**Armoured toy robot that follows hand gestures**

**Who and why**
- A toy brand wants a programmable, gesture-sensing humanoid robot for children of six and up, made under contract. It fills the gap between plain action figures and costly hobby robots.

**What it does**
- Glides, marches and dances on smooth indoor floors, with its arms swinging against its legs.
- Follows a hand held before its chest, obeys our 2.4 GHz handset and repeats a keyed-in sequence. We supply the software and handset.
- Talks and plays sounds; its eyes light up.
- Arms and hands can be posed by a child and stay put, also with accessories on. Forcing a shoulder must not break the drive.
- Carries a shield on the left forearm and a dart launcher on the right; both come off by hand.
- Black body, metallic gold armour, no screws visible from the front.

**Targets**
- Standing, with accessories: at most 350 mm high, 290 mm wide, 130 mm deep, to suit our window carton.
- At most 700 g.
- Glides at 0.15 m/s or more.
- One hour of play per charge; full again within two hours from 5 V USB-C.
- Stands on a 10° slope, facing up or down, without falling.
- Dart energy at most 0.08 J.
- Survives five drops from 850 mm onto a hard floor.
- EN 71, EN 62115 and ASTM F963.

**Volume and cost**
- 100,000 a year.
- Ex-works cost at most US$15, for a shelf price near US$50.

**The maker**
- A general toy factory with spraying, sewing, pad printing, plastics moulding, a tool room and electronics assembly. Its regular suppliers cover castings, pressings, springs, turned and cut metal, rubber, motors, batteries and packaging.

---

**What 700 g asks of two feet**

At the mass limit each foot carries 3.4 N. A true walking gait would put the whole 6.9 N on one foot, 42 mm beside the centreline: 0.29 N m at the ankle, plus servos and balance sensing at every leg joint. At US$15 that is out. The feet therefore stay on the floor and roll, and the legs only swing. Motors at the hips would add two more drives. Instead, the feet roll opposite ways and swing the legs themselves, so two motors do all the moving.

**Keeping the torso upright in a stride**

Each leg swings 10° either way about a 5 mm steel hip axle. With 117 mm from hip to ankle, a foot moves 20 mm each way. A parallel acetal rod, 12 mm ahead of hip and ankle, keeps the foot flat and the torso upright. A rocker sends one leg back as the other goes forward. Its blades are 1.8 mm thick, so legs forced the same way bend them by 1.9 mm and then meet their own stops. At 5 N on 18.5 mm the blade's root sees about 35 MPa.

The weight tries to spread the legs. Even if all 700 g rode on the hips, that is 3.43 N × 20.3 mm = 70 N mm a leg. A preloaded spring in each rod (0.7 mm wire, six coils, 16.2 mm free, 14 mm fitted) gives 4.7 N in the middle and 9.2 N at full stride. On the 12 mm lever that is 56 and 110 N mm, so the legs close again once both motors run. Spreading them takes at most 110 / 117 = 0.94 N at each foot.

**Fifty to one inside a foot**

The driven axle lies 21 mm behind the ankle and a free roller 37 mm ahead. With the mass over the ankle, the tyres carry 37/58 of the load. At a friction of 0.85 they slip at 1.9 N, or 22 mN m on 24 mm wheels.

A small 130 motor gives 3.4 mN m an ampere. A single worm stage would be compact, but at 35 % efficiency it needs 0.45 A at slip, and a pushed robot would load its teeth. Four spur stages, 8:22, 10:22, 10:27 and 10:31, give 50.6 to 1 and pass about two thirds. They need 0.08 + 22 / 115 = 0.27 A. At 172 rpm the robot glides at 0.22 m/s.

A stall on a full cell draws at most 4.2 / 4.4 = 0.95 A and gives 0.1 N m, or 13 N on the last teeth. On a 3 mm face of module 0.5 that is about 29 MPa, which suits acetal. The last gear runs in the nylon case's own bores, which saves bushes; the compound gears turn on steel pins. The axle is sawn hexagon steel, so the wheels need no keys.

With the centre of mass about 140 mm up, the robot would tip backward over its wheels at atan(21/140) = 8.5°. A skid 1 mm off the floor, 42 mm behind the ankle, catches it; another lies under the toe.

**Arms that a child may twist**

A rod from each leg's crank turns a shoulder hub. Levers of 12 and 8 mm turn 10° of leg into 15° of arm. A rigid shoulder would send a child's twist into the hips, and a smooth friction joint would let the pose creep as the arm swings. So a disc with 32 teeth is pressed on the hub by 8.7 N. At a mean radius of 5.7 mm its 45° flanks hold 50 N mm before friction; a level arm with its launcher needs about 75 g × 56 mm = 41 N mm. Slip is estimated at 130 N mm.

Elbow, wrist and thumb are plain pivots, each with a squeezed rubber ring for friction and moulded stops. Shield and launcher press into the forearms with two pegs each, one split to grip and one to stop turning.

**A dart with a bounded push**

The launcher's spring has 0.55 mm wire, eight coils and 19.5 mm free length. Cocked at 8 mm it pushes 6.5 N, and after the plunger's 7.4 mm stroke 2.3 N. That stores 4.4 N × 7.4 mm = 0.033 J. The plunger is captive, so it cannot follow the dart out.

**Shells and armour for 100,000 a year**

Moulding is the only sensible way to make the shells at this volume. They are ABS with 1.8 mm walls. One-piece limbs would need slides and could not enclose their joints, so each limb splits into halves that leave two-plate moulds, with openings on or drafted from the seam. Lips 0.8 mm high locate the larger halves. Screws enter from behind or from the inner sides. Both arms share their upper-arm halves.

Gold armour is separate and sprayed, because metallic pigment would show flow lines round the chest's holes. Nylon serves the hip frame, whose bores grip axle and rod pin as moulded. Those two are cut wire rather than turned pins, again for cost. Wheels are ABS with TPE tyres, the visor polycarbonate and the dart polypropylene.

**Seeing, speaking and feeding the motors**

Two infrared emitters stand 20 mm apart behind the chest, with the receiver between them, so the robot can tell on which side a hand is. Black tubes keep direct light from the receiver. A 28 mm speaker faces the back, where its holes are out of sight.

A 350 mAh lithium cell feeds everything; at 0.35 A in play it lasts an hour. The main board stands in the back, with the USB-C socket on it and radio, charger and motor bridges. Each motor has a resettable fuse that trips at 0.5 A, below the stall. The chest button works a latch that cuts the supply without the controller. A twin lead passes through a 7.6 mm hole just above each hip, where it barely moves, and runs down the leg.

Motors, their pinions, cell, speaker, socket, switch, foam pad, parallel pins, push-on rings, O-rings and screws are bought.

**Closing it once, opening it again**

Gearboxes come first, then each leg and foot is closed round its own. The hip frame takes axle, pin, rocker and both legs. Arms are built from thumb to dome. The torso's front lies face down in a nest and receives legs, arms and head; the arm rods slide onto their pins. The leads that cross to the back have loops, so they plug in with it held open. Six screws then close the torso, and the same six open it to reach cell and main board. The gearboxes are harder to reach, behind glued toe caps.

**Verdicts**

- Size: met; about 310 mm high, 256 mm wide and 109 mm deep with legs together, or 117 mm deep once the heel skid has moved; the carton allows 350, 290 and 130 mm.
- Mass: met by estimate. The specification carries 550 g, but the pieces add up to about 626 g against a limit of 700 g, so a first build must be weighed.
- Speed: met, 0.22 m/s, and about 0.19 m/s at 3.3 V, where 0.15 m/s is asked.
- One hour: not shown; 350 mAh / 0.35 A is 1 h with no margin, on an estimated current, and an ageing cell will fall short. To last the hour with a fifth of its capacity gone, the cell must hold 350 / 0.8 = 440 mAh; the chest needs room for it, and the charging current must rise to 0.33 A. That leaves nothing over if play draws more than the estimated 0.35 A, which must be measured before the cell is chosen.
- Charging: 350 mAh at 0.26 A takes 1.35 h plus the final taper, and 440 mAh at 0.33 A about as long; to be tested.
- Slope: met by calculation with the arms down, where the heel skid holds to about 14° after the 3° rock onto it. Missed with both arms raised straight back: 150 g × 56 mm / 626 g moves the centre of mass back 13 mm and up as much, and it then falls at about 8°. The heel skid must move back to 50 mm behind the ankle, which gives atan(37/153) − 2° = 11.6° and makes the robot about 117 mm deep. Facing down with both arms forward, it rocks 3.6° onto the toe skid, 53 mm ahead of the ankle, and holds to atan(40/153) − 3.6° = 11°. Either angle drops below 10° if the centre of mass lies 5 mm off the ankle toward that side, so its place must be measured on the first build.
- Dart: met, 0.033 J of the 0.08 J permitted.
- Marching, arm swing, posing and forced shoulders: to be tested. Slippery floors will shorten the stride, since it relies on grip.
- Drops, safety standards, gestures, handset, sequences, sound and eyes: to be tested.
- Removable accessories: pull-off is estimated at 3 N; to be tested.
- Colours: met; the shells are black and the armour is sprayed gold.
- Hidden screws: met with the arms down. An arm turned right up shows its dome's screws, and a fist turned palm forward shows its own. Glued plugs must cover these six screws; domes and fists then no longer open for repair.
- Cost: not costed; parts, spraying and assembly must be priced against the US$15 before release. Two motors, plain bores, cut wire, shared arm halves and slide-free moulds serve it.

Trade-offs I accept: moves are timed, without encoders, so the robot drifts; the drive has no seals against dust; the upper arm rocks by up to 3° in its dome. It has no seals against hair either, and that I don't accept: a child's hair could wind round an axle. On the motor's side 10 mm of it lies bare between gear case and wheel, above the open sole. A fixed collar on the case must cover it, to be tested with a tress of hair.

I have yet to put these changes into the model that follows. Axle collars, heel skid, larger cell and screw plugs all hold up its release.

design.py (build123d, millimetres) builds the pieces and their assembly, and ends with product, the parts list, where each made piece names the folder of its shop programs. Its other words: bodies: what moves as one, the first standing still; joins: how the copies of a body hold; joints: a tree, each at 0 in the pose drawn; flexible: thin and springy; stops: copies that meet at the end of a range; loops: pins that close a linkage; couples: gears, screws, belts and cables; followers: pushed along until they touch; rolls: how it runs on the floor; springs: their two ends; cables: drawn only; order: each copy with the way it comes from, and how far; show: about six seconds of the product at work; along: threaded on before the wire is fixed; window: a spring in windows of both bodies; yearly: how many are made in a year; spec: the ratings, loads, sizes and flows of such a product; turn: leaves its place by turning; aside: pushed off its place meanwhile; drives: what moves each axis; tools: tool points with their payload. Part 1 of 5:

FILE: design.py
"""Gesture-sensing toy robot. It faces -y; left and right are the robot's own."""

import functools
import math

from build123d import *


# Mouldings and their screws
WALL = 1.8  # of all shells
LEAN = math.tan(math.radians(1.5))  # draft of sculpted faces
TAPER = math.tan(math.radians(0.75))  # draft of bosses, ribs and bores
SHUT_OFF = math.tan(math.radians(3))  # draft of deep openings, where core and cavity shut on each other
SCREW_D, SCREW_L, SHORT_L, SCREW_HEAD = 2.3, 8, 7, 4.4  # pan-head tapping screws
WASHER_D, WASHER_T, WASHER_L = 10, 0.6, 6  # flange and length of the washer-head screw
PILOT_D, PILOT_L, SHORT_PILOT, CLEAR_D, BOSS_D = 1.8, 7, 6, 2.6, 4.4
WELL_D, WELL_WALL, WELL_FLOOR = 4.8, 1.1, 1.6  # the tube down which a shell screw goes
SPIGOT = 0.8  # how far a boss enters its well's floor
FIT = 0.1  # play of a located moulding, each side
RUN = 0.25  # play of a running moulding
GLUE = 0.06  # play of a cemented peg, on its diameter
PEG_D = 3
LIP_LAND, LIP_H, REBATE_H = 0.9, 0.8, 0.95  # a lip on one shell enters a rebate in the other, behind this much of its wall
LINE_W, LINE_DEPTH = 0.7, 0.35  # panel lines

# Axes
LEG_X = 42  # seam of leg and foot
HIP = (0, 153)  # y, z
KNEE = (0, 104)
ANKLE = (HIP[0], 36)  # plumb under the hip, so that both feet stay flat in a stride
ANKLE_DISC = (14, 31)
STRIDE = 10  # a leg swings this far each way
ROD_OFFSET = -12  # the leg rod lies ahead of hip and ankle
ROD_HEAD = (HIP[0] + ROD_OFFSET, HIP[1])
CRANK = (HIP[0] + 12, HIP[1])  # the leg's crank, which works rocker and arm rod
SHOULDER = (57, 0, 245)  # centre of the left dome
SHOULDER_CRANK = -8  # ahead of the shoulder
SPLAY = 22  # the arms stand out sideways by this angle
ELBOW = (0, -48)  # y, z from the shoulder, along the arm
WRIST = (-1, -91)
HEAD_Y = -9.5  # seam of the helmet

# Leg. Rows: z, front, then y and width of three creases
THIGH = {
    "outer": (
        (108, -26, -24, 7.5, -10, 10.4, 5, 8, 12),
        (119, -29.5, -27.5, 8.5, -11, 11.3, 5, 8, 13),
        (129, -30.5, -28, 8.5, -11, 11.6, 7, 7.5, 17),
        (140, -29.5, -27, 8.3, -10, 11.2, 9, 6.5, 21),
        (152, -26, -23, 6.5, -8, 9.3, 9, 5.5, 22),
        (158, -22.4, -19.6, 5.3, -6.4, 7.9, 8.6, 4.4, 20),
        (163, -17.8, -15.4, 4, -4.8, 6.3, 7.6, 3.3, 16.6),
        (167.5, -11.4, -9.8, 2.7, -3, 4.4, 5.6, 2.3, 11.2),
        (170.4, -4, -3.3, 1.5, -0.8, 2.4, 2.2, 1.3, 4),
    ),
    "inner": (
        (108, -26, -25.5, 11, -21, 14.4, 6, 14.2, 12),
        (119, -29.5, -29, 14, -24, 20, 6, 19, 13),
        (129, -30.5, -29.5, 15, -23.5, 24.5, 9, 22.5, 17),
        (140, -29.5, -28.5, 15.5, -21.5, 26.8, 13, 26, 21),
        (152, -26, -24.4, 14.6, -18.6, 27, 16, 27, 22),
        (158, -22.4, -20.4, 13, -14.6, 26.2, 14, 26.2, 20),
        (163, -17.8, -15.6, 11.6, -9.4, 24, 10, 24, 16.6),
        (167.5, -11.4, -9.6, 9, -5, 18.6, 5.6, 18.6, 11.2),
        (170.4, -4, -3.3, 4.6, -1.6, 9, 1.8, 9, 4),
    ),
}
THIGH_BOWS = {"outer": (0.03, "h", "h", 0.08), "inner": (0.02, 0.04, 0.006, 0.15)}
SHIN = {  # its lowest rows are round about the ankle, so that it fills the mouth of the foot all through a stride
    "outer": (
        (24, -18.6, -18.2, 15.8, -9, 22.5, 23.4, 22.1, 34),
        (30, -21.3, -20.8, 15.8, -11, 22.5, 25.4, 22.1, 35.5),
        (36, -22.2, -21.7, 15.8, -11.6, 22.4, 26, 21.8, 36),
        (43, -21, -20.5, 14.5, -9, 20.5, 25, 19, 35),
        (52, -12.5, -11.5, 12.5, -3, 18, 22, 16, 32),
        (60, -11, -9.5, 11.5, -2, 17.5, 24, 16, 34),
        (70, -13.5, -11, 11, -3, 18, 28, 16.5, 39),
        (80, -19.5, -16, 10, -7, 14.5, 26, 13.5, 36),
        (89, -22.3, -20, 8, -13, 10.8, 18, 10.4, 28),
        (102, -23.5, -21, 7, -14, 9.8, 10, 9.3, 18),
        (114, -23.5, -21, 6.3, -14, 8.8, 3, 6.6, 10),
    ),
    "inner": (
        (24, -18.6, -18.2, 16.2, -9, 22.5, 23.4, 22.1, 34),
        (30, -21.3, -20.8, 16.2, -11, 22.5, 25.4, 22.1, 35.5),
        (36, -22.2, -21.7, 16.2, -11.6, 22.4, 26, 21.8, 36),
        (43, -21, -20.5, 16, -9, 21.8, 25, 21, 35),
        (52, -12.5, -11.5, 14.5, -3, 19.5, 23, 20, 32),
        (60, -11, -9.5, 14, -2, 19.5, 26, 20.5, 34),
        (70, -13.5, -11, 14.5, -3, 20.5, 31, 22, 39),
        (80, -19.5, -16, 13.5, -7, 18, 28, 19, 36),
        (89, -22.3, -20, 11, -13, 14.6, 19, 14.6, 28),
        (102, -23.5, -21, 10, -14, 13.6, 10, 13.3, 18),
        (114, -23.5, -21, 9, -14, 12.8, 3, 12, 10),
    ),
}
SHIN_BOWS = (0.02, 0.02, 0.02, 0.16)
SHIN_CREST = {side: (
    (45, -17.4, -17.1, 6.4 + more, -7, 8.2 + more, -6),
    (52, -20, -19.7, 5.2 + more, -7, 7.4 + more, -6),
    (58, -21.5, -21.2, 4.6 + more, -7, 6.8 + more, -6),
    (64, -20.6, -20.3, 4.2 + more, -7, 6.4 + more, -6),
    (69, -18, -17.7, 3.6 + more, -7, 6 + more, -6),
) for side, more in (("outer", -0.8), ("inner", 1.2))}
CALF_CAP = {side: (
    (81.5, 8, 20, 15 + more, 34),
    (86, 6, 19, 16 + more, 32.6),
    (93, 6, 17, 14.6 + more, 28.6),
    (101, 5, 13, 11.4 + more, 21.4),
) for side, more in (("outer", 0.6), ("inner", 5.4))}
HIP_CAP = {side: tuple((z, front, y, wide * share, back) for z, front, y, wide, back in (
    (162.2, -14, -3.6, 7.1, 8.4), (166, -13, -4.6, 6.2, 5.6), (169, -11.2, -5, 4.6, 1.6), (171.2, -8, -5, 2.2, -1.8),
)) for side, share in (("outer", 1), ("inner", 0.7))}
SHIN_HEM = [(-40, 38), (-19.6, 36.2), (-12, 31.6), (0, 29.8), (21, 30), (28, 31.4), (45, 34), (45, 5), (-40, 5)]  # what is cut off below the shin
SHIN_CUFF, SHIN_CUFF_W = [(-24, 43.6), (-11, 35.4)], 1.4  # the line under its flare
HEM_LEAD = 0.7  # the hem lies this much higher at the seam, for its draft
CHEEK_D, CHEEK_X = 28, 22.8  # the round of the shin behind an ankle disc
ANKLE_DISC_D, ANKLE_DISC_PEG, ANKLE_PIN_D, ANKLE_PIN_L = 25, 1.8, 3, 40
LEG_SCREWS = [(-2, 142.4), (-16, 98), (29, 68), (ANKLE_DISC[0], ANKLE_DISC[1] + 9.4)]
HIP_AXLE_D, HIP_HUB_D, HIP_FACE, HIP_SEAT = 5, 8.4, 27.8, 3  # the leg bears on its axle in both halves
HIP_HOLE_D = 5.8  # in the thigh plate, over the end of the axle
HIP_RING_D, HIP_RING_T, HIP_RING_H, HIP_RING_CLAWS, HIP_WELL_D = 10, 0.25, 0.9, 4, 10.3  # push-on ring ZA 5
ROD_PIN_D, STOP_DEPTH = 4, 6  # the pin, and how much of it the leg's stop bears on
CRANK_D, CRANK_TIP = 8.8, 32.3
CRANK_MOUTH, CRANK_BORE, CRANK_SEAT = 6.4, 4.15, (23, 17.6)  # a funnel leads the rocker's ball to its seat
CENTRING_SPRING, CENTRING_Z = (6.4, 0.7, 14), 113  # outside, wire, length; it lies in a window of the leg rod and in pockets of both shells
LEG_WIRE, LEG_WIRE_D = (0, 162.4), 7.6  # passes the motor lead with its plug
THIGH_PLATE = [(-26.6, 126), (-18, 128), (-5, 122), (4, 125), (6.5, 145, "arc"), (3.8, 158), (-7, 162, "arc"), (-18, 157.6), (-20.5, 149), (-24.4, 149)]
THIGH_PLATE_T, THIGH_PLATE_LEVEL = 1.9, 4.5
THIGH_PLATE_BARS = [[(-26, 127), (-21.5, 128), (-19.6, 148), (-23.8, 148.4)], [(-19.4, 150), (-13.6, 150), (-11.4, 160.4), (-17.2, 157)]]
THIGH_PLATE_OVAL = ((-14, 141), 6, 12)
THIGH_PLATE_PEGS = [(-9, 131), (-9, 149)]

# Knee guard
GUARD_SIDE = {"outer": 14, "inner": 17.7}  # outside of the strap, from the seam
KNEE_CAP = {side: (
    (78, -27, -26.6, 2.6 + more, -24, 6 + more, -17, 6 + more, -16),
    (82, -35, -34.3, 4.2 + more, -27, 11 + more, -17, 11.4 + more, -16),
    (89, -42, -41.2, 5.4 + more, -31, 14.4 + more, -17, 14.8 + more, -16),
    (98, -45.8, -45.1, 6 + more, -33, 15 + more, -17, 15.2 + more, -16),
    (107, -46.5, -45.8, 6 + more, -34, 14.4 + more, -17, 14.8 + more, -16),
    (116.5, -45, -44.3, 6 + more, -39, 8.4 + more, -17, 9 + more, -16),
) for side, more in (("outer", 0), ("inner", 3.7))}
KNEE_CAP_BOWS = (0.02, 0.07, 0, 0)
KNEE_CAP_OPEN = [(-23.4, 70), (-23.4, 84), (-24.6, 88), (-26.8, 96), (-27.8, 104), (-33, 109), (-37.1, 118), (-5, 118), (-5, 70)]  # cut away behind the cap
KNEE_TOOTH = (  # y, width, z
    (-41.4, 5.6, 90.2), (-40.4, 12.6, 94.6), (-36.4, 13.4, 89.4), (-31.6, 16.2, 91.6), (-35, 15.6, 94), (-38, 5, 88.6),
    (-42.4, 6, 96), (-30.6, 12.6, 90), (-34, 12, 97),
)
KNEE_STRAP = [(-29.5, 103), (-24, 103), (-7, 111.5), (0, 94), (-23, 86.6), (-29.5, 88.6)]
KNEE_SLOTS, KNEE_SLOT_PITCH, KNEE_SLOT = 3, 3.8, [(-23, 90.4), (-13, 94.4), (-13, 96.2), (-23, 92.2)]
KNEE_RIMS, KNEE_RIM_W, KNEE_RIM_T = [[(-23.6, 102.3), (-9, 109.6)], [(-22.6, 87.5), (-4, 93.5)]], 1.2, 0.6
KNEE_DISC_D = 24
KNEE_SEAT = GUARD_SIDE["inner"] - 2.6  # of the inner disc
GUARD_SCREW = (-34.4, 98)

# Foot. Rows: y, sole, then z and width of the skirt's two edges and of the shoulder, top
FOOT = (
    (-59.4, 12, 12.2, 6, 15, 9.5, 21, 8, 24.5),
    (-58, 8.5, 8.7, 10, 13, 14, 23.5, 11.5, 29),
    (-55.2, 2.9, 3.1, 14, 11, 18.6, 25.5, 14.5, 33),
    (-49, 2.5, 2.7, 20.5, 10, 23.2, 27, 17.5, 36.6),
    (-40, 2.5, 2.7, 25.6, 9.5, 27, 28.5, 21.5, 38.6),
    (-25, 2.5, 2.7, 29.5, 9, 30.3, 32, 25.6, 41.5),
    (-10, 2.5, 2.7, 30, 9, 30.6, 34, 25.8, 42),
    (10, 2.5, 2.7, 29, 9, 29.6, 33, 24.8, 41),
    (30, 2.5, 2.7, 27, 9, 28.2, 32.4, 24.4, 41),
    (41, 2.5, 2.7, 23.6, 9, 25, 27, 20.6, 37),
    (47, 3, 3.2, 16.6, 8, 17.6, 16, 14.4, 24),
)
FOOT_BOWS = (0, 0.02, 0.03, "v")
FOOT_SCALES = (  # two scales flare out of each side, the upper over the lower. Rows as for a limb, then the outline
    (
        (
            (6.6, -36.4, -35.4, 26.2, -28.6, 31.8, -12, 31.6, -10),
            (12, -43, -42, 23.6, -35, 31.4, -12, 32.2, -10),
            (19, -47.2, -46.2, 20.6, -38.4, 29.2, -16, 30.8, -14),
            (28, -44.6, -43.8, 17, -37.6, 25.2, -22, 27.8, -20),
        ),
        [(-52, 4), (-7, 4), (-27, 19), (-36, 21.2), (-46, 28.6), (-52, 28.6)],
    ),
    (
        (
            (10, -17, -15.6, 28.4, -9.6, 33, 3, 28.4, 4),
            (17, -29, -28, 27.4, -17, 33.2, 0, 27.4, 1),
            (23.6, -44, -43, 23, -24.4, 32, -5, 26.2, -4),
            (29, -47, -46, 18.6, -27, 28.8, -9, 25, -8),
            (36.6, -45, -44, 11.6, -29.4, 21.4, -20, 19.2, -19),
        ),
        [(-27, 36), (-41.6, 32.2), (-38.6, 26.2), (-34, 23.6), (-26, 21.6), (-9.6, 9), (8, 9), (8, 36)],
    ),
)
SCALE_BOWS = (0, 0.09, 0.02, 0)
HEEL_PLATE, HEEL_PLATE_T = [(27.6, 20), (33, 10), (43, 10), (38, 26), (31, 26)], 1.2
TOE_BROW, TOE_BROW_T = [(-56, 32), (-53.6, 20, "arc"), (-48, 11), (-44.6, 13), (-46.6, 27), (-45, 45), (-56, 45)], 0.9
FOOT_MOUTH = ((-3, 23.6, 37.4), (8, 23, 36.2), (16.4, 22.5, 32.9), (23.3, 12.6, 27.4))  # in which the shin swings: x, and its radii about the ankle ahead and behind
MOUTH_X, MOUTH_Z = FOOT_MOUTH[-1][0], (27, 46)
FOOT_WELT = [(-20, 46), (-11, 34), (27, 34), (32, 46)]  # the edge of the foot beside the shin
EAR_SEAT, FOOT_EAR_D = 25.2, 26.4  # an ear of the foot carries each ankle disc
INSTEP_VENT = (  # a crescent scooped out over the upper scale: its top edge, its floor, and its open side
    (9.4, -44, 36.4), (9.6, -35, 39.4), (13.6, -26.4, 40), (11, -43.6, 33), (11.6, -36, 34.2), (16, -27.6, 36), (30, -46, 31.6), (30, -25, 35.8), (30, -25, 43), (30, -46, 41),
)
SOLE_WINDOWS = (((8, 32.4), 20), ((-45.4, -28.6), 10.8))  # y and half width: wheels, roller
SKIDS = (([(-55.2, 4.2), (-53.6, 1), (-51.4, 1), (-46, 4.2)], 10), ([(36, 4.2), (41, 1), (43.2, 1), (45.2, 4.2)], 14))  # under toe and heel, where it rests on a slope: outline, half width
FOOT_SCREWS = [(-49, 17.4), (40.4, 21.4)]
TOE_CAP = (
    (5.3, -61.2, 23.8), (11.2, -61.4, 15.3), (0, -62.2, 15.3), (0, -61.6, 23.9), (11.2, -57.6, 3.7), (0, -58.4, 3.7),
    (5.8, -53, 24.4), (11.9, -53, 15.5), (11.7, -53, 3.5),
)
TOE_PEGS = (11, 20)  # z

# Foot drive
MODULE, PRESSURE_ANGLE, SHIFT, BACKLASH, MESH_GAP = 0.5, 20, 0.3, 0.05, 0.04
STAGES = ((8, 22), (10, 22), (10, 27), (10, 31))  # teeth of each pinion and wheel: 50.6 to 1
STAGE_ANGLES = (8, 8, -5, -30)  # from each pinion toward its wheel, above +y
STAGE_X = (8.3, 5, 1.7, -1.6)  # where each wheel's face begins
GEAR_FACE, GEAR_GAP, END_PLAY = 3, 0.3, 0.12
GEAR_PIN_D, GEAR_BORE = 2, 2.1
GEAR_PINS = ((3.5, 10), (-4.5, 18), (-4.5, 16))  # start and length
WHEEL_D, TYRE_T, WHEEL_X, WHEEL_W = 24, 2, 13.9, 5.3
TYRE_GRIP = 0.5  # how far a tyre is stretched
AXLE = (21, WHEEL_D / 2)
AXLE_AF, JOURNAL_D, JOURNAL_BORE = 2.5, 5, 5.14
ROLLER_D, ROLLER_W, ROLLER_PIN_L = 16, 20, 32
ROLLER = (-37, ROLLER_D / 2)
CASE_WALL, CASE_FLOOR, CASE_SEAM, CASE_ROOF = 1.5, -2.4, 4.6, 11.9
GEAR_HUB = CASE_ROOF + CASE_WALL  # half the width of the ankle's hub
CASE_SCREWS, CASE_PEGS = [(-21.4, 29), (29.6, 23.6)], [(-28.6, 22.4), (37, 13.6)]
CASE_COLLAR, CASE_PEG_L = 2, 3.5  # round each peg of the foot, on case and lid; the peg
CASE_PEG_RIBS = ((-11, 25), (12, -12))  # how far the two ribs of each post reach in y and z
MOTOR_X, MOTOR_D, MOTOR_FLATS, MOTOR_L, MOTOR_CAP = 2.6, 20.1, 15.1, 25, 5  # 130 can
MOTOR_NOSE_D, MOTOR_NOSE_L, MOTOR_SHAFT_D, MOTOR_SHAFT_L, MOTOR_TAGS = 6.1, 1.6, 2, 9, 6.6
CLAMP_SCREWS = 13.2  # each side of the motor
LINK_T, LINK_W = 3, 4.6  # leg rod and arm rod
ROD_FOOT = (ANKLE[0] + ROD_OFFSET, ANKLE[1])
FOOT_PIN_D, FOOT_PIN_L = 3, 16
LEG_ROD = (  # from the foot's eye: station, how far it bows back round the shin, width
    (0, 0, LINK_W), (7, 0, LINK_W), (22, 6, 6.6), (60, 6, 6.6), (73, 0.6, 6.6), (74.5, 0, 10.4), (95, 0, 10.4), (100, 0, LINK_W), (HIP[1] - ANKLE[1], 0, LINK_W),
)
ROD_STIFFENER = (7, 1.6)  # height and thickness of the rib on its bow


def shaft_centres():
    """Motor, three gear pins and axle, worked back from the axle."""
    centres = [AXLE]
    for (pinion, wheel), angle in zip(STAGES[::-1], STAGE_ANGLES[::-1]):
        apart = MODULE * (pinion + wheel) / 2 + MESH_GAP
        centres.insert(0, (centres[0][0] - apart * math.cos(math.radians(angle)), centres[0][1] - apart * math.sin(math.radians(angle))))
    return centres


SHAFTS = shaft_centres()
MOTOR = SHAFTS[0]
THRUST_FINGER = (AXLE[0] + 2.5, AXLE[1] + 4.6)  # reaches from the lid to the output gear
CASE_ROOM = [(AXLE, 8.7), (ANKLE, 3.4), (SHAFTS[2], 3.9)]
ROD_ROOM = [((ANKLE[0] - 2, ANKLE[1]), 2.8), (ROD_FOOT, 4.4)]
LID_ROOM = [(AXLE, 8.7), (ANKLE, 3.4), (ROD_FOOT, 4.4), (MOTOR, 4.2)]

# Torso. Rows: z, half width, then x and depth of each crease
PELVIS = {
    "front": (
        (143, 27, 21, 7.5, 5, 11.3, 11.6),
        (148, 28, 21, 14.5, 6, 22, 22.5),
        (156, 28, 22, 22, 7, 29.5, 30),
        (164, 28, 22, 25.2, 8, 32, 32.5),
        (179, 28, 22, 25.6, 8, 32.4, 32.9),
    ),
    "back": (
        (143, 27, 21, 9, 5, 12, 12.4),
        (148, 28, 21, 17, 6, 21, 21.5),
        (156, 28, 22, 21.5, 7, 25, 25.5),
        (164, 28, 22, 22.6, 8, 25.6, 26),
        (179, 28, 22, 22.6, 8, 25.6, 26),
    ),
}
BELT_Z = 171.5
HIP_PORT = {
    "front": [(12.4, 138), (12.4, 153), (16, 159.4), (18.6, 165.2), (19.6, BELT_Z - 0.2), (40, BELT_Z - 0.2), (40, 138)],
    "back": [(9, 138), (9, 150.4), (12.4, 155.4), (12.4, 159.4), (16.4, 159.4), (17.4, BELT_Z - 0.2), (40, BELT_Z - 0.2), (40, 138)],
}
HIP_WALL, HIP_WALL_EDGE = {"front": ((12.4, 14), (157.6, 172)), "back": ((14, 15.2), (162, 172))}, -3  # closes the pelvis beside the round of each thigh: x, z
BELT = {
    "front": ((BELT_Z, 32.4, 29.6, 16, 20.7, 27.8, 8.4, 33.6, 34), (184.5, 32.2, 29.6, 17, 20.5, 29.4, 8.7, 34.2, 34.6)),
    "back": ((BELT_Z, 32.4, 31.8, 16, 25, 24.4, 9, 26.8, 27.2), (189, 32, 30.6, 15, 24.4, 24, 9, 27, 27.4)),
}
BELT_BOWS = (0.02, 0.02, 0, 0)
WAIST = {
    "front": (
        (178, 31, 28.2, 17, 19.5, 27.5, 8.5, 32.3, 32.8),
        (190, 31.4, 28.2, 19, 19, 29, 9, 32.4, 32.9),
        (199, 31, 27.8, 21, 18, 30, 9, 31.6, 32.1),
        (216, 30.6, 27.6, 24, 18, 31.4, 9, 33.6, 34.1),
    ),
    "back": (
        (178, 31, 28.8, 13.5, 23, 22.5, 9, 25.5, 26),
        (190, 31.4, 28.6, 14, 23, 23, 9, 26, 26.5),
        (199, 31, 28.6, 14, 23, 23.5, 9, 26.5, 27),
        (210.6, 30.6, 28, 14, 23, 23.5, 9, 26.5, 27),
    ),
}
WAIST_BOWS = (0.03, 0.03, 0.02, "h")
CHEST = {
    "front": ((199.5, 32.4, 26), (210, 37.5, 34), (221, 41, 39.2), (234, 41.3, 42.2), (245, 41.3, 39), (252, 41.3, 30), (257, 40.5, 19.5)),
    "back": (
        (199.5, 32.4, 30, 10, 22, 23, 25),
        (210, 37.5, 36.4, 14, 27, 27, 30),
        (221, 41, 40.4, 20, 30, 29.6, 32),
        (234, 41.3, 40.6, 20, 30, 30, 32.6),
        (245, 41.3, 40.4, 17, 30, 28, 31),
        (252, 41.3, 40, 13, 30, 22, 25),
        (257, 40.5, 39, 9, 29, 15, 17),
    ),
}
CHEST_BOWS = {"front": ("O",), "back": (0.01, 0.08, "h")}
COLLAR = ((17, 250, 252, 13, 258), (21, 250, 252, 15, 261.4), (25, 250, 252, 17, 263.4), (33, 250, 252, 16, 263), (40, 250, 252, 11, 259.6))  # x, underside, z and depth of the crown, top
BELLY_PANELS = (  # height, outline
    (0.9, [(8.4, 202), (9.8, 196.8), (17, 196.4), (24.6, 204.6), (22.4, 208.6), (12, 204)]),
    (1.4, [(19.4, 185.4), (23, 185.2), (27.4, 188.4), (26.6, 191.4)]),
    (0.7, [(23.4, 183.6), (28, 188.8), (35, 188.8), (35, 183.6)]),
)
RIB_BAND = {  # round the lower chest, with a vent in its front
    "front": [(26, 198), (24.4, 205.7), (28.2, 208.2), (31.5, 208.2), (29.8, 211.3), (25.7, 212.2), (21.6, 209.6), (20, 211.4), (24.6, 216.4), (34.6, 216.2), (37, 212), (45, 211), (45, 198)],
    "back": [(29, 198), (29, 211), (45, 211), (45, 198)],
}
RIB_BAND_T = 0.7
BELT_STRIP = ((7.8, -35.1, 182.7), (7.4, -34.6, 171), (4.8, -34.4, 168.8), (8.7, -31.6, 183.4), (8.3, -31.6, 170.6), (5.2, -31.6, 168.2))
STERNUM, STERNUM_T = [(0, 194), (4.5, 194), (7.4, 199, "arc"), (4.8, 205), (0, 205)], 1.6
NAVEL_FRAME = [(0, 194.6), (5, 194.6), (8.4, 191.6), (8.4, 183), (5, 184), (0, 184)]
NAVEL, NAVEL_BLEND = (188.8, 11, 8.4, -36.4), 1.2  # z, width, height, crown
BUCKLE, BUCKLE_Y = (176.4, 12, 6.2, 9.6), -31.4  # a spindle sunk in the belt: z, length, diameters at the ends and in the middle; its axis
GROIN = ((4.1, -35.2, 164.6), (4.5, -32.6, 156.4), (3.6, -26.6, 149.6), (7, -20, 167.4), (7.6, -20, 156), (5.4, -20, 148.4))
GROIN_EDGE = -25.4
GROIN_PEGS = ((156, -30.5), (162, -33))  # z and y of the root
CHEST_PLATE = [
    (0, 210.6), (5.6, 205.4), (9, 202.2), (18, 210.4), (24, 218), (26, 220.8), (30, 220.8), (33, 218), (36.6, 219.6), (39.4, 223.4), (41.8, 231),
    (41.8, 255.6), (31.8, 253.8), (23, 256.6), (18, 252.2), (11, 253.4), (6.5, 252.8), (3, 250), (0, 250),
]
PLATE_T, PLATE_EDGE = 1.7, -16.8
PLATE_TOP_CUTS = (  # blunt the edge on the shoulders and under the chin
    ((34.4, -22.8, 262), (34.4, -22.8, 253.5), (35.4, -10, 240), (36.6, 5, 240), (36.6, 5, 262)),
    ((17.4, -28.6, 262), (17.4, -28.6, 251.4), (18, -20, 244), (18, -20, 262)),
)
PLATE_CUT = [(5, 262), (PLATE_EDGE, 262), (PLATE_EDGE, 236), (-23, 230), (-27.6, 220), (-28, 196), (5, 196)]
PECTORALS = ((215, 43, 41.4), (226, 44, 45), (234, 44.4, 46), (240, 44.4, 44.7), (246.6, 44.4, 40.8), (252, 44.2, 35.2), (259, 43.6, 26))  # rows as for the chest
PECTORAL_EDGE = [(0, 224), (11.6, 223.2), (18, 221.6, "arc"), (23.4, 218.8), (31, 226), (37.6, 232.6), (46, 240), (46, 258), (0, 258)]
PECTORAL_HOLLOW = [(17, 225), (23.4, 222), (35.6, 234), (37, 243), (30, 249.6), (22, 249.6), (17, 240)]  # cored from behind
CLEAVAGE = ((4.6, -42, 240), (4.4, -47, 232), (7.4, -47, 234.4), (19.6, -42, 246.4), (14, -33, 248), (22.4, -30, 258), (17.4, -20, 258), (14, -50, 258))  # the bevelled valley between them
PLATE_LOBE = ((26, -22.8, 225), 15.6)  # centre and radius of each rounded lower corner
LOBE_HOLLOW = [(29, 222.8), (31, 222.8), (33.6, 220.4), (37.2, 224), (37.6, 228), (34, 228)]
PLATE_BOSS = ((23, -26.4, 234.8), 16.8)  # centre and radius of each oval boss
BOSS_OVAL, BOSS_GROOVE = [(25.2, 246), (23.1, 241.4, "arc"), (23.5, 236.8), (25.7, 234.2, "arc"), (29, 233.3), (32.6, 233.5, "arc"), (36.4, 234.4), (33.2, 242.8, "arc")], 1
BOSS_BROW, BROW_RISE = [  # the crescent over it
    (24, 245.3), (23.6, 247.1), (28, 247.5, "arc"), (32.4, 246.4), (35.1, 244.6, "arc"), (37.1, 242), (37.9, 238, "arc"), (37.8, 233), (35.8, 233), (32.6, 242.2, "arc"),
], 1.4
BROW_HOOD = (  # the facets behind the crescent
    (26, -38.6, 246.8), (32.2, -36.8, 246), (36.7, -34.6, 241.9), (37.3, -36, 234), (35.8, -32, 249), (40, -29.6, 244.4),
    (41.4, -19, 246.6), (37.4, -23.6, 251.4), (39, -25, 234), (26, -31, 250), (30, -22, 240),
)
PLATE_TAIL = (
    (8.6, -37.4, 203.8), (3, -39.6, 208.6), (16.2, -38.8, 211), (21.4, -39.4, 218.6), (19, -40.8, 224), (3, -42.4, 224),
    (9.2, -35, 200.8), (19, -35.4, 209.6), (25, -36.6, 218.6), (9.2, -29, 200.8), (19, -29, 209.6), (25, -29, 218.6), (2, -29, 207), (2, -37, 207), (3, -29, 224),
)
PLATE_TAB = ((11, -43.6, 224.6), (10, -43.2, 217.6), (6, -42.6, 213.4), (12.6, -38, 224.6), (11.6, -38, 217), (6.6, -38, 212))
PLATE_SCREWS, PLATE_SEAT = (25.4, 237), -31
SENSOR_Z, SENSOR_PITCH, SENSOR_D, SENSOR_FRONT = 234, 10, 8.2, -46
BUTTON_Z, BUTTON_D, BUTTON_FRONT, BUTTON_COLLAR_D, BUTTON_TRAVEL = 214.6, 13.2, -44.5, 16, 0.25

# Inside the torso
TORSO_SCREWS = [(x * way, z) for x, z in ((32, 228), (24.6, 201), (24.6, 178.6)) for way in (1, -1)]
BOARD_T = 1.6
SENSOR_BOARD_Y, SENSOR_BOARD_SCREWS = -31, (13.4, 224.4)
SENSOR_BOARD = [(0, 210), (6, 210), (10, 220.4), (18, 220.4), (18, 240), (0, 240)]
BEZEL_PAD, RECEIVER_H = -38.6, 4  # the middle tube ends ahead of the infrared receiver
SWITCH_W, SWITCH_BODY, SWITCH_H, SWITCH_PLUNGER_D = 6, 3.5, 4.3, 3.5  # 6 x 6 tactile switch
SWITCH_SPAN, SWITCH_LEG, SWITCH_LEG_PITCH = 9, 0.7, 4.5
BUTTON_EARS, BUTTON_FLOAT = -33, 0.3  # the button can float this far ahead of the switch, so that it never holds it down
MAIN_BOARD_Y, MAIN_BOARD_Z, MAIN_BOARD_W, MAIN_BOARD_H = 16.2, 203.5, 41, 45  # its parts face forward
MAIN_BOARD_WINGS = (2.6, 8.4)  # they carry the motor bridges, down either side of the hip frame: inner edge, length
MAIN_BOARD_SCREWS = [(x, z) for z in (213.6, 184.4) for x in (-17, 17)]
PLUGS = {  # x, z and height when mated; none lies behind an arm rod
    "cell": (0, 200.6, 8), "left motor": (4.2, 185.6, 8), "right motor": (-4.2, 185.6, 8), "speaker": (18, 221, 5.6),
    "sensors": (-17.4, 203.75, 5.6), "eyes": (18.4, 206.6, 5.7),
}
SENSOR_PLUG, MICROPHONE = (0, 223.2), (0, 227.8)  # the microphone hears through the open middle window
CELL_Y, CELL_Z, CELL, CELL_PAD_T = -24.6, 194.6, (37, 25, 5), 1  # 502535 pouch
SPEAKER_Y, SPEAKER_Z, SPEAKER_D, SPEAKER_H, SPEAKER_RIM, SPEAKER_SCREWS = 26, 233, 28, 5, 1.1, 18.4
SPEAKER_GASKET, SPEAKER_GASKET_T, SPEAKER_TRAY, SPEAKER_FLOOR, SPEAKER_CUP, SPEAKER_VENT = 2, 0.6, 2.6, 22, 13.5, 2.2
SPEAKER_CLAMP_Y, SPEAKER_EARS = 21.6, -4
SPEAKER_HOLE_D, SPEAKER_RINGS = 2.6, ((0, 1), (4.8, 6), (9.6, 12))  # radius, count
SOCKET_Z, SOCKET_W, SOCKET_H, SOCKET_L = 193, 8.94, 3.26, 8.8  # upright USB Type-C receptacle on the back of the main board
SOCKET_Y = (MAIN_BOARD_Y + BOARD_T, MAIN_BOARD_Y + BOARD_T + SOCKET_L)
CHARGE_LAMP, CHARGE_LAMP_H, CHARGE_WINDOW_D = (15.5, 200.5), 5.3, 3.2  # a 3 mm LED (T-1) on the back of the main board, and its window beside the socket
NECK_KEY = (7, -17)  # half width and front of the slot for the neck
CHIN_NOTCH = (6.2, 254.4)  # half width and floor
HUB_D, HUB_CRANK_X, HUB_RIB_X, HUB_PIN_D = 14, 13.7, 17, 4
ARM_ROD_X = 12
ARM_ROD_KEEPER = (ARM_ROD_X - LINK_T / 2 - 1.9, ARM_ROD_X - LINK_T / 2 - 0.6)  # x of the ribs that keep the arm rods on their pins
FRAME_HUB, FRAME_HUB_WALL = LEG_X - HIP_FACE - RUN, 1.6
FRAME_T, FRAME_PEG_Z, FRAME_FRONT, FRAME_BACK = 2.6, (160, 176.6), -18, 20
FRAME_PIN_HUB, FRAME_RIBS = 13, (1.5, 3.3)
FRAME_PRESS, FRAME_SEAT, BORE_LEAD = 0.1, 6, 0.5  # each bore grips for this far on either side of the middle, and is relieved beyond
CELL_GUARD = (6, -17.2, 197)  # half width, face and top of the frame's upstand behind the cell
ROCKER_ARM, ROCKER_BALL_D, ROCKER_T, ROCKER_PIVOT_D = 22, 4, 5, 4.3
ROCKER_BLADE = (1.8, 2)  # thickness, and width at the ball. Forced the same way, the legs bend both blades by 1.9 (5 N, 35 MPa) and meet their own stops
HIP_RING_X = LEG_X + HIP_SEAT + RUN
HIP_AXLE_L, ROD_PIN_L = 95, 2 * (LEG_X + LINK_T)
ROD_PIN_CHAMFER, ROD_EYE_CHAMFER = 0.6, 0.5
BACK_PEGS = ((HIP[1], PEG_D), (FRAME_PEG_Z[1], 4))  # z and diameter; the upper one takes the legs' torque at their stops

# Helmet, from its seam. Rows: z, half width, x and depth of each crease
SKULL = {
    "front": ((263, 14, 15), (267, 17.5, 18), (274, 20, 20), (284, 21, 20.8), (292, 20, 18.8), (299, 16.5, 13.4), (302.6, 12, 7), (304.4, 6, 2.8)),
    "back": ((263, 14, 16), (267, 17.5, 21), (274, 20, 24), (284, 21, 25.5), (292, 20, 25), (299, 16.5, 22), (302.6, 12, 17), (304.4, 6, 10)),
}
CREST = {  # rows across the head: x, underside, z and depth of three creases, top
    "front": tuple((x, 291, 291.4, 17.8 - 0.3 * fall, 306 - 0.5 * fall, 16.6 - 0.3 * fall, 307.4 - 0.6 * fall, 15 - 0.3 * fall, 310 - fall) for x, fall in ((-12, 3.4), (0, 0), (12, 3.4))),
    "back": tuple((x, 291, 291.4, 18.4 - 0.3 * fall, 305 - 0.5 * fall, 16.4 - 0.3 * fall, 309 - 0.9 * fall, 10 - 0.3 * fall, 310 - fall) for x, fall in ((-12, 3.4), (0, 0), (12, 3.4))),
}
CREST_BOWS, CREST_SIDES = (0, 0, 0.16, 0.04), [(0, 288), (10, 288), (6.7, 312), (0, 312)]
CREST_FOOT, CREST_FOOT_T = [(0, 293), (5, 293), (8.6, 296), (10.2, 298.8), (10.4, 308), (0, 308)], 1.5  # a band runs from the peak along either side of it
PEAK = ((280, 14, 10, 17.6, 22.8), (286, 14, 10, 18.4, 25.2), (290, 14, 10, 18.4, 25.3), (294, 14, 10.6, 16.6, 23.6), (297, 14, 11, 14, 20.4), (298.8, 14, 11, 12, 17.2))  # keeled, over the brow
PEAK_EDGE = [(0, 281), (4.3, 283), (5, 287.4), (6.2, 290.6), (9.3, 296), (9.3, 300), (0, 300)]
JAW = ((258, 7, 4.5, 19, 21), (264.5, 17.5, 15, 16, 22), (269, 21, 16, 15, 21.8), (275, 23, 18, 12.5, 21.5), (280.5, 22.6, 19, 10, 21.5))
NAPE = ((265.6, 18.4, 24), (269, 21, 24.6), (273, 22.6, 26), (277, 23, 26.5), (280.5, 22.6, 26))
VISOR = [(0, 264.8), (4, 264.8), (11, 269.2), (17.6, 278.4), (17.6, 286), (4.5, 284.6), (0, 282.4)]
VISOR_SUNK, VISOR_T = 0.5, 3
BROW = {"front": [(0, 281.6), (4.5, 284), (18.6, 286), (30, 293), (30, 312), (0, 312)], "back": [(0, 292), (10, 291), (18.6, 286), (30, 293), (30, 312), (0, 312)]}
BROW_T = 0.9
CREST_RECESS, CREST_FLOOR = [(0, 295), (7, 295), (5.7, 303.4), (5.3, 304.3, "arc"), (4.4, 304.7), (0, 304.7)], -14.8
CREST_PAD, CREST_PAD_Y = [(0, 299.8), (5.1, 299), (4.6, 302.8), (4.3, 303.4, "arc"), (3.7, 303.6), (0, 303.6)], -16
VISOR_BAR, VISOR_BAR_T = [(18.2, 279.6), (19.8, 279.6), (19.8, 287), (18.2, 286.4)], 0.7
NAPE_RIBS, NAPE_RIB_T = (((17, 30), (274.2, 276.8)), ((14, 30), (266.4, 268.8))), 1.1  # x, z
JAW_PLATE, JAW_PLATE_T = [(4.4, 260.4), (15.4, 264.8), (13.6, 267.8), (4.4, 263.4)], 0.8
CHIN = ((3.2, -21.6, 264.6), (2.2, -23.6, 260.2), (3.6, -23.4, 255.2), (4.8, -18, 264.6), (5.4, -18, 255), (5.6, -7, 254.8), (5.6, -7, 260))
CHIN_SLITS, CHIN_SLIT_PITCH = 3, 1.6
EAR_Z, EAR_D, EAR_X = 283, 11.6, 28.3
EAR_FIN, EAR_FIN_T = [(14, 298.4), (19.8, 297.6), (21.6, 288), (14, 288)], 10.4
NECK_D, NECK_Z, NECK_FLANGE, NECK_WIRE_D = 25, 257.05, (9.5, 253, 254.6), 5  # flange: half width, z
HEAD_SCREWS = [(0, 300.5), (-7, 261.4), (7, 261.4)]
EYE = (8.8, 279)
EYE_BOARD_Y, EYE_BOARD_SCREWS, EYE_PLUG = -7, (7, 292), (0, 275)
EYE_BOARD = [(0, 270), (10, 270), (14, 275), (14, 289), (11, 295.6), (0, 295.6)]
VISOR_POSTS, VISOR_FLANGE = (11.8, 286.2), ((-18.4, 18.4), (265.2, 287.8))

# Shoulder dome, about its centre, x outward
DOME_R, DOME_DEPTH = 20.5, 23.5
DOME_INNER, DOME_WALL = -15.3, 1.6  # its flat toward the torso
DOME_FLAT, DOME_EAVE, DOME_NOTCH = 16.5, 2.4, (7, -11.6)  # outer flat and the notch under it, along the arm
DOME_POD = ((2.4, 12, 19.6, 5.6, 26.3), (8, 11, 18.4, 6, 24.8), (12, 9, 16.4, 5.5, 22.4), (14.8, 8, 14.4, 3.5, 18.8))  # z, inner edge, x and depth of the crown, outer edge
DOME_RIDGE, DOME_RIDGE_T, DOME_RIDGE_W = [(-11, 8), (-11, 25), (16, 25), (16, 8)], 1.4, 5.5
DOME_LINE = [(-8, 12.6), (-0.8, 0, "arc"), (4.4, -13.6)]
POD_LINE, POD_RIB = [(19.6, 8.6), (28, 8.6)], [(23, 3.6), (26.8, 3.6), (25.7, 7.6), (23, 7.6)]
DOME_PLAIN = [(-30, -30), (34, -30), (34, DOME_EAVE + 2), (-4, DOME_EAVE + 2), (-4, 11), (-30, 11)]  # where its rim has no lip
DOME_SCREWS = [(0.6, 12.4), (9.4, 4.6)]
DOME_PEG_Z, DOME_PEG_D = -12.5, 4  # into the upper arm

# Shoulder clutch
CLUTCH_X, CLUTCH_W, CLUTCH_T = -7, 17, 2.4
CLUTCH_RIM, CLUTCH_LIFT = 1.2, 0.9  # a pull on the arm goes through the disc's rim and sleeve to the screw, once the disc has lifted so far
DOME_CRADLE = (-9.9, -8.5)  # the dome's second bearing on the hub
CLUTCH_TEETH, CLUTCH_TOOTH, CLUTCH_RING = 32, 0.6, (4.6, 6.8)  # flanks of 45 degrees, so that it slips; a tooth's height at the rim
HUB_POST_D, HUB_POST_END = 5.5, 3.5
CLUTCH_SPRING = (7.6, 0.8)  # outside, wire
RIGHT_ARM_RAISED = 360 / CLUTCH_TEETH

# Arm, from the shoulder along -z. Rows: z, front, y and width of the creases, back
ARM_DEPTH, ARM_W, ARM_TOP = 12, 7.2, -8
UPPER_ARM = tuple((z, -ARM_DEPTH, 0.2 - ARM_DEPTH, 3.6, -8, ARM_W, 8, ARM_W, ARM_DEPTH - 0.2, 3.6, ARM_DEPTH) for z in (-40, ARM_TOP))
ARM_LUG, ARM_BAR = (7, (-25, -19.6), 9.6), (3.2, (-23.4, DOME_NOTCH[1]), 11.8)  # half width, z, height; the bar's top bears under the dome's notch and keeps the arm from rocking outward
ARM_RIBS, ARM_RIB_PITCH = 4, 2.6
ARM_SCREWS = [(0, -12.8), (0, -59.6)]
BARREL_D, BARREL_W, NOTCH_D, NOTCH_BEVEL = 36, 7.6, 38.6, 3.8
ELBOW_RANGE, ELBOW_PIN_D, ELBOW_RING = 80, 7, (8, 1.5)  # O-ring 8 x 1.5
SQUEEZE = 0.25  # of the friction rings at elbow and wrist
FOREARM = (
    (-87, -14.6, -14.3, 6.8, -10, 11.6, 10, 11.2, 14),
    (-81, -14.8, -14.5, 7, -10, 12, 10.5, 11.6, 15),
    (-72, -16.8, -16.5, 7.3, -11.5, 13, 13.5, 12.5, 19),
    (-62, -21, -20.7, 8, -15.5, 14, 16, 13.5, 22.5),
    (-54, -22.2, -21.9, 9.4, -17.2, 14.5, 17.5, 14, 24),
    (-42, -21.2, -20.9, 10.2, -16.4, 14.3, 17.5, 14, 24),
)
FOREARM_BOWS = (0, 0.02, 0.03, 0.1)
ELBOW_SPUR = ((-50, 7.4, 7.8, 13.2, 17, 13.2, 23.2), (-42, 7.4, 7.8, 13.2, 17, 13.2, 23.2), (-31, 8.6, 9, 12.2, 15, 12.2, 20))  # behind the upper arm, as its stop
CUFF = ((-91, -17.2, -16.8, 7, -11, 12.6, 11, 12.2, 17.6), (-78.4, -20.2, -19.7, 7.6, -12.4, 13.8, 13, 13.4, 20.2))
CUFF_BOWS = (0.02, 0.1, 0.02, 0.15)
CUFF_SCALLOP = [(-24, -85), (-16.8, -82.4, "arc"), (-11.6, -76.6), (-11.6, -72), (-24, -72)]  # scooped out of its front
CUFF_WING, CUFF_WING_T = [(-16.2, -83.6), (-11.4, -79.2), (14.8, -79.2), (12.8, -90.2), (-14.6, -90.2)], 0.9  # stepped up on either side
CUFF_SCREW = (8, -83.4)
ELBOW_DISC_D, ELBOW_DISC_X, ELBOW_CHEEK = 25, 18.5, (28, 15.2)  # the cheek is the round step under the disc: diameter, face
SOCKETS, SOCKET_D, PEG_TIPS, PEG_PRESS = [ELBOW, (0, -66)], 4, (11, 9.2), 0.15  # for shield and launcher
PEG_SLIT, THROAT_X = (1, 16), 13  # width and root of the upper peg's slit; where its socket narrows to squeeze the prongs
PEG_FOOT_X, PEG_GUSSET = 14.9, (4.4, 0.7)  # ribs carry the lower peg up to the forearm's face: half their width and thickness
WRIST_D, WRIST_FACE, WRIST_SEAT, WRIST_RING, WRIST_FLANGE_D, WRIST_FLANGE_T = 8.8, -91.2, -88.6, (9, 1.5), 12.4, 1.6  # O-ring 9 x 1.5
WRIST_RANGE, WRIST_LUG = 90, 2.4  # half the width of the lug that stops it
FIST = {
    "outer": (
        (-115, -14.6, -14.2, 4, -11.6, 7.6, 10.8, 7.6, 12.8),
        (-111.6, -17.6, -17.1, 5, -13.5, 11, 12.4, 11, 14.8),
        (-104.4, -17.8, -17.3, 4.5, -13.5, 11.4, 12.4, 11.4, 14.8),
        (-98, -17.2, -16.7, 4, -12.6, 10.6, 11.4, 10.6, 13.9),
        (-91.6, -14.4, -14.1, 4, -10, 9, 9, 9, 12),
    ),
    "inner": (  # the curled fingers stand out from a hollow palm
        (-115, -14.6, -14.3, 7, -13.2, 9.2, 11.4, 9.2, 12.8),
        (-111.6, -17.6, -17.2, 10.6, -15.6, 12.6, 13.2, 12.6, 14.8),
        (-104.4, -17.8, -17.4, 10.8, -15.8, 12.6, 13.2, 12.6, 14.8),
        (-101.8, -17.6, -17.2, 6, -15.6, 7.2, 12.8, 7.2, 14.4),
        (-98, -17.2, -16.8, 5.6, -15, 6.8, 12.2, 6.8, 13.9),
        (-91.6, -14.4, -14.1, 5, -10, 8.8, 10, 8.8, 12),
    ),
}
FIST_BOWS = (0, 0, 0.01, 0)
FIST_SCREW = (6, -98.4)
FINGERS, FINGER_PITCH, FINGERS_Y, FINGER_FLANK = 4, 8, -1.5, 0.62  # the slope of the grooves between them
FINGER_ROOT = {"inner": (9.6, -100), "outer": (9.2, -107.6)}  # the floor of the grooves on either side, and how far up they run
KNUCKLE_ROOT = -112.6  # and underneath
KNUCKLE_PLATE = [(-11.6, -106.4), (10.6, -106.4), (10.6, -103), (7, -95), (-8, -95), (-11.6, -103)]
THUMB_AXIS, THUMB_SEAT, THUMB_RANGE = (0, -13.6), -103.2, 45  # x, y; z
THUMB = [(0.4, -93.6), (-10, -94), (-16.8, -100), (-16.6, -102.2), (-13, THUMB_SEAT), (0.4, THUMB_SEAT)]
THUMB_TIP = (  # its end joint lies back along the fingers
    (-16.4, -17.6, -100.2), (-16.2, -17.6, -102), (-13.3, -17.6, -102.6), (-13.3, -17.6, -98), (-17.6, -13.6, -100.4), (-17.2, -13.6, -106), (-15.8, -13.6, -107.6),
    (-13.2, -13.6, -107.6), (-13.2, -13.6, -97.4), (-16.4, -4.6, -104.6), (-15.4, -4, -107.2), (-13.4, -4, -107.2), (-13.4, -4.6, -103.6),
)
THUMB_EYE, THUMB_RING = THUMB_SEAT - 4.3, (4, 1)  # the eye's lower face; O-ring 4 x 1
THUMB_HEAD = THUMB_EYE - 0.8 * THUMB_RING[1]  # squeezes the ring by a fifth
THUMB_FRONT, THUMB_BACK, THUMB_PEG_D, THUMB_STOP = -17.8, -11, 4, 3.25

# Shield, on the left forearm. Rows: z, half width, half width and height of the crown's foot, height of the ridge
SHIELD_X, SHIELD_RIM = 14, 3.2  # its rim, from the arm's middle
SHIELD = tuple((z, -half, 0.3 - half, SHIELD_RIM, -mid, high, 0, ridge, mid, high, half - 0.3, SHIELD_RIM, half) for z, half, mid, high, ridge in (
    (-127.5, 4.6, 2, 4.4, 4.8),
    (-119, 10.6, 5, 7, 8.2),
    (-106, 17.6, 8.6, 9.4, 11.2),
    (-82, 24.4, 12.4, 11, 13.4),
    (-72, 28.4, 13, 11, 13.4),
    (-44, 29.6, 13.4, 10, 12.2),
    (-31, 20.6, 11, 8.6, 10.2),
    (-20, 9.4, 6, 6.6, 7.4),
))
SHIELD_BOWS = (0, 0.03, "h", "h", 0.03, 0)
SHIELD_BANDS = (  # height, half an outline
    (0.8, [(0, -121), (6, -114), (17, -85), (26, -73), (27, -44), (19.6, -31), (14, -33), (14, -42), (0, -42)]),
    (1.5, [(0, -95), (4.4, -84), (12.6, -68), (13.4, -44), (9, -31), (7, -22), (0, -22)]),
    (3, [(0, -84), (6.6, -67), (8, -43), (3.6, -31), (0, -31)]),
)
SHIELD_LINES = ((0.8, [(14, -46.6), (24, -53.4)]), (0, [(11, -103.6), (19, -110)]))  # height of the band that each crosses, ends
SHIELD_RIVET, SHIELD_RIVET_D = (8.6, -94), 6

# Launcher, on the right forearm. Its barrel lies along -z, and +x is toward the arm. Rows: z, front, y and height of the creases, back
LAUNCHER_AT = (28, -6.5)  # the barrel, in the arm
RECEIVER = {side: tuple((z, front, front + 0.2, 2.6, -3.4, high, 9.6, high, 12.8, 3, 13) for z, front in ((-71, -8.4), (-66.6, -8.8), (-64, -6.6), (-40, -6.6), (-36, -8), (-26, -7.4))) for side, high in (("outer", 9.4), ("inner", 7.4))}
GUN_BARREL = [(11, -112), (13.4, -110.6), (13.4, -108.6), (12.6, -108), (12.6, -95), (15.6, -93.6), (15.6, -76), (14.4, -75), (14.4, -73.6), (13.6, -73), (14.4, -72.4), (14.4, -68)]
GUN_FLUTES, GUN_FLUTE, GUN_FLUTE_FLOOR = ((-5.6, 1.2), (-2, 1.6), (2, 1.6), (5.6, 1.2)), (-87.5, 7), 14.4  # y and width of each; z and length; diameter
GUN_VENT = (0.6, (-104, -96.6))  # a slot along the seam of the front barrel: half width, z
GUN_RIBS, GUN_RIB_T = [((-5.6, -2.8), (-70, -58.6)), ((-5.6, -2.8), (-39.4, -34))], 0.6  # y, z
STOCK_Y, STOCK = 4.6, [(15.6, -28), (15.6, -25), (14.6, -24.4), (14.6, -16), (15.6, -15.4), (15.6, -14), (12.6, -12.4)]

SIGHT = [(8, -30), (12, -34.6), (16.4, -35), (16.6, -41.4), (11.6, -47.6), (11, -64), (13.6, -68), (13, -73.6), (9.6, -77.4), (8.6, -90), (6.5, -91), (6.5, -30)]  # height, z
UNDER_RAIL = (2.6, (-84, -72), 10.4)  # half width, z, height
GUN_SCREWS = [(8.4, -58), (8.4, -31)]
BORE_D, BORE_END, BORE_RIBS = 6.9, -27.9, (-66, -92)
TRIGGER_Z, TRIGGER_W, TRIGGER_L, TRIGGER_TOP, TRIGGER_TRAVEL = -49, 8, 14, -10.8, 2
TRIGGER_T, TRIGGER_WELL, TRIGGER_STOP, TRIGGER_SEAT = 2.4, -6.6, 5, 11
TRIGGER_SPRING, LAUNCHER_SPRING = (3.4, 0.3), (6.4, 0.55, 8)  # outside, wire, and the second's fitted length
PLUNGER_D, PLUNGER_T, PLUNGER_SPARE, CATCH_GUIDE = 8, 3, 0.4, 2.6  # spare: how far it can pass its cocked place
DART_D, DART_TAIL_D, DART_NECK_D, DART_WEB, DART_TIP, DART_HEAD_D = 6.4, 4, 3.2, 1.6, -126.4, 9.6


# ---- Sculpting. A body is lofted through rows. A row is a station along the body and half an outline across it,
# ---- from rim to rim: v runs in the seam's plane, w is the height above that plane.

ACROSS = {  # where (station, v, w) lie in a piece
    "limb": lambda s, v, w: (w, v, s),
    "foot": lambda s, v, w: (w, s, v),
    "front": lambda s, v, w: (v, -w, s),
    "pod": lambda s, v, w: (v, -w, s),
    "ridge": lambda s, v, w: (s, -w, v),
}


def corners(row, symmetric):
    """The outline of a row as (v, w). A row reads: station, rim, v, w, v, w, ..., rim; a symmetric one ends with the height at v = 0."""
    points = [(row[1], 0), *zip(row[2:-1:2], row[3:-1:2])]
    if symmetric:
        return [*((-v, w) for v, w in points), (0, row[-1]), *points[::-1]]
    return [*points, (row[-1], 0)]


@functools.cache
def slopes(rows, k, ruled):
    """The slope of each size at both ends of the stretch that follows row k."""
    def rate(i, j):
        i = min(max(i, 0), len(rows) - 2)
        return (rows[i + 1][j] - rows[i][j]) / (rows[i + 1][0] - rows[i][0])

    def slope(i, j):
        p, q = rate(i - 1, j), rate(i, j)
        return rate(k, j) if ruled else 2 * p * q / (p + q) if p * q > 0 else 0

    return [(slope(k, j), slope(k + 1, j)) for j in range(1, len(rows[0]))]


def between(rows, s, ruled):
    """The row at station s, on curves through the given rows that never overshoot them."""
    s = min(max(s, rows[0][0]), rows[-1][0])
    k = max(i for i in range(len(rows) - 1) if rows[i][0] <= s)
    h = rows[k + 1][0] - rows[k][0]
    t = (s - rows[k][0]) / h
    a, b, c, d = (1 + 2 * t) * (1 - t) ** 2, t * (1 - t) ** 2 * h, t * t * (3 - 2 * t), t * t * (t - 1) * h
    return [s, *(a * p + b * m + c * q + d * n for p, q, (m, n) in zip(rows[k][1:], rows[k + 1][1:], slopes(rows, k, ruled)))]


def handles(p, q, bow):
    """Bezier handles of the side from p to q: a number bows it by that share of its length, "o" is a quarter ellipse, "O" a fuller one, "h" ends level, "v" starts upright."""
    low, high = sorted((p, q), key=lambda point: point[1])
    if bow in ("o", "O"):
        full = 0.55 if bow == "o" else 0.8
        return [(a + full * (low[0] - a), b + full * (high[1] - b)) for a, b in (p, q)]
    if bow == "h":
        return [((p[0] + q[0]) / 2, high[1])]
    if bow == "v":
        return [(low[0], (p[1] + q[1]) / 2)]
    v = (p[0] + q[0]) / 2 - 2 * bow * (q[1] - p[1])
    return [(min(max(v, p[0]), q[0]), (p[1] + q[1]) / 2 + 2 * bow * (q[0] - p[0]))] if bow else []


@functools.cache
def body(rows, bows, across, wall=0.0, ruled=False):
    """Half a sculpted body with its draft; with a wall, the room inside it (a negative wall grows it). It reaches a little past its seam."""
    symmetric = across == "front"
    bows = bows + bows[::-1] if symmetric else bows
    first, last = rows[0][0], rows[-1][0]

    @functools.cache
    def extents(s):
        points = corners(between(rows, s, ruled), symmetric)
        return -points[0][0], points[-1][0], max(w for _, w in points)

    def walled(s):
        reach = [(u, abs(wall) * math.cos(a)) for a in (k * math.pi / 24 for k in range(-12, 13)) if first - 1e-6 <= (u := s + wall * math.sin(a)) <= last + 1e-6]
        return [min(e - d for e, d in side) if wall > 0 else max(e + d for e, d in side) for side in zip(*([(e, d) for e in extents(u)] for u, d in reach))]

    inset = wall if wall > 0 else 0.8 * wall
    fine = [(s, *walled(s)) for s in (first + inset + (last - first - 2 * inset) * k / 160 for k in range(161))]
    fine = [(s, a, b, c) for s, a, b, c in fine if a + b > 1.5 and c > 0.8]
    run = [0]
    for a, b in zip(fine, fine[1:]):
        run.append(run[-1] + math.hypot(b[0] - a[0], max(abs(v - u) for u, v in zip(a[1:], b[1:]))))
    count = min(max(round(run[-1] / 4), 9), 26)
    stations = [fine[min(range(len(run)), key=lambda i: abs(run[i] - run[-1] * k / count))][0] for k in range(count + 1)]
    if ruled:
        stations = [fine[0][0], *(row[0] for row in rows if fine[0][0] + 0.5 < row[0] < fine[-1][0] - 0.5), fine[-1][0]]
    sections, middle, under = [], (first + last) / 2, 0.3 + 0.1 * (wall + 4)
    for s in stations:
        points, (a0, b0, c0), (a, b, c) = corners(between(rows, s, ruled), symmetric), extents(s), walled(s)
        steep = min(math.hypot(1, max(abs(u - v) for u, v in zip(extents(s - 1)[:2], extents(s + 1)[:2])) / 2), 2.5)

        def spot(v, w):
            w = w * c / c0 if w > 0 else -under
            lean = min(steep * LEAN, 0.3 * (a + b) / c) * w
            v = -a + lean + (v + a0) / (a0 + b0) * (a + b - 2 * lean)
            return ACROSS[across](s - (s - middle) * 2 * LEAN * w / (last - first), v, w)

        sides = [[spot(*point) for point in (p, *handles(p, q, bow), q)] for p, q, bow in zip(points, points[1:], bows)]
        sections.append(Wire([*(Edge.make_bezier(*side) for side in sides), Edge.make_bezier(sides[-1][-1], sides[0][0])]))
    return Solid.make_loft(sections, ruled)


def beyond(across, level=0.0):
    """All that lies on the far side of the seam, or of a level above it."""
    a, b = Vector(ACROSS[across](-400, -400, level)), Vector(ACROSS[across](400, 400, -100))
    return Solid.make_box(*(abs(v) for v in b - a), Plane([min(u, v) for u, v in zip(a, b)]))


def block(x, y, z):
    """A box from (low, high) pairs."""
    return Solid.make_box(*(abs(b - a) for a, b in (x, y, z)), Plane((min(x), min(y), min(z))))


def spot_on(axis, at, level):
    """The point at a level along "x" or "y"; at is (y, z) or (x, z)."""
    return Vector(level, *at) if axis == "x" else Vector(at[0], level, at[1])


def inset_by(outline, distance):
    """A polygon moved inward."""
    area = sum(p[0] * q[1] - q[0] * p[1] for p, q in zip(outline, [*outline[1:], outline[0]]))
    moved = []
    for o, p, q in zip([outline[-1], *outline], outline, [*outline[1:], outline[0]]):
        m, n = (Vector(a[1] - b[1], b[0] - a[0]).normalized() for a, b in ((o, p), (p, q)))
        step = (m + n) * (math.copysign(1, area) * distance / (1 + m.dot(n)))
        moved.append((p[0] + step.X, p[1] + step.Y))
    return moved


def prism(axis, outline, start, end, draft=0.0):
    """A polygon drawn from start to end along "x" or "y", narrowing by draft (a slope)."""
    ends = (outline, start), (inset_by(outline, draft * abs(end - start)), end)
    wires = [Wire.make_polygon([spot_on(axis, p, level) for p in points]) for points, level in ends]
    if not draft:
        return Solid.extrude(Face(wires[0]), spot_on(axis, (0, 0), end - start))
    with BuildPart() as drawn:
        near, far = ([spot_on(axis, p, level) for p in points] for points, level in ends)
        walls = [Face(Wire.make_polygon([near[k - 1], near[k], far[k], far[k - 1]])) for k in range(len(near))]
        add(Solid(Shell([*walls, *map(Face, wires)])).fix())
    return drawn.part.solid()


def outlined(outline, place):
    """A closed wire; a corner given as (u, v, "arc") is the middle of an arc between its neighbours."""
    points, edges = [place(*p[:2]) for p in outline], []
    for k, p in enumerate(outline):
        after = (k + 1) % len(outline)
        if len(p) == 3:
            edges.append(Edge.make_three_point_arc(points[k - 1], points[k], points[after]))
        elif len(outline[after]) == 2:
            edges.append(Edge.make_line(points[k], points[after]))
    return Wire(edges)


def spread(outline, distance):
    """An outline with arcs, moved outward."""
    return [(*p, *old[2:]) for p, old in zip(inset_by(outline, -distance), outline)]
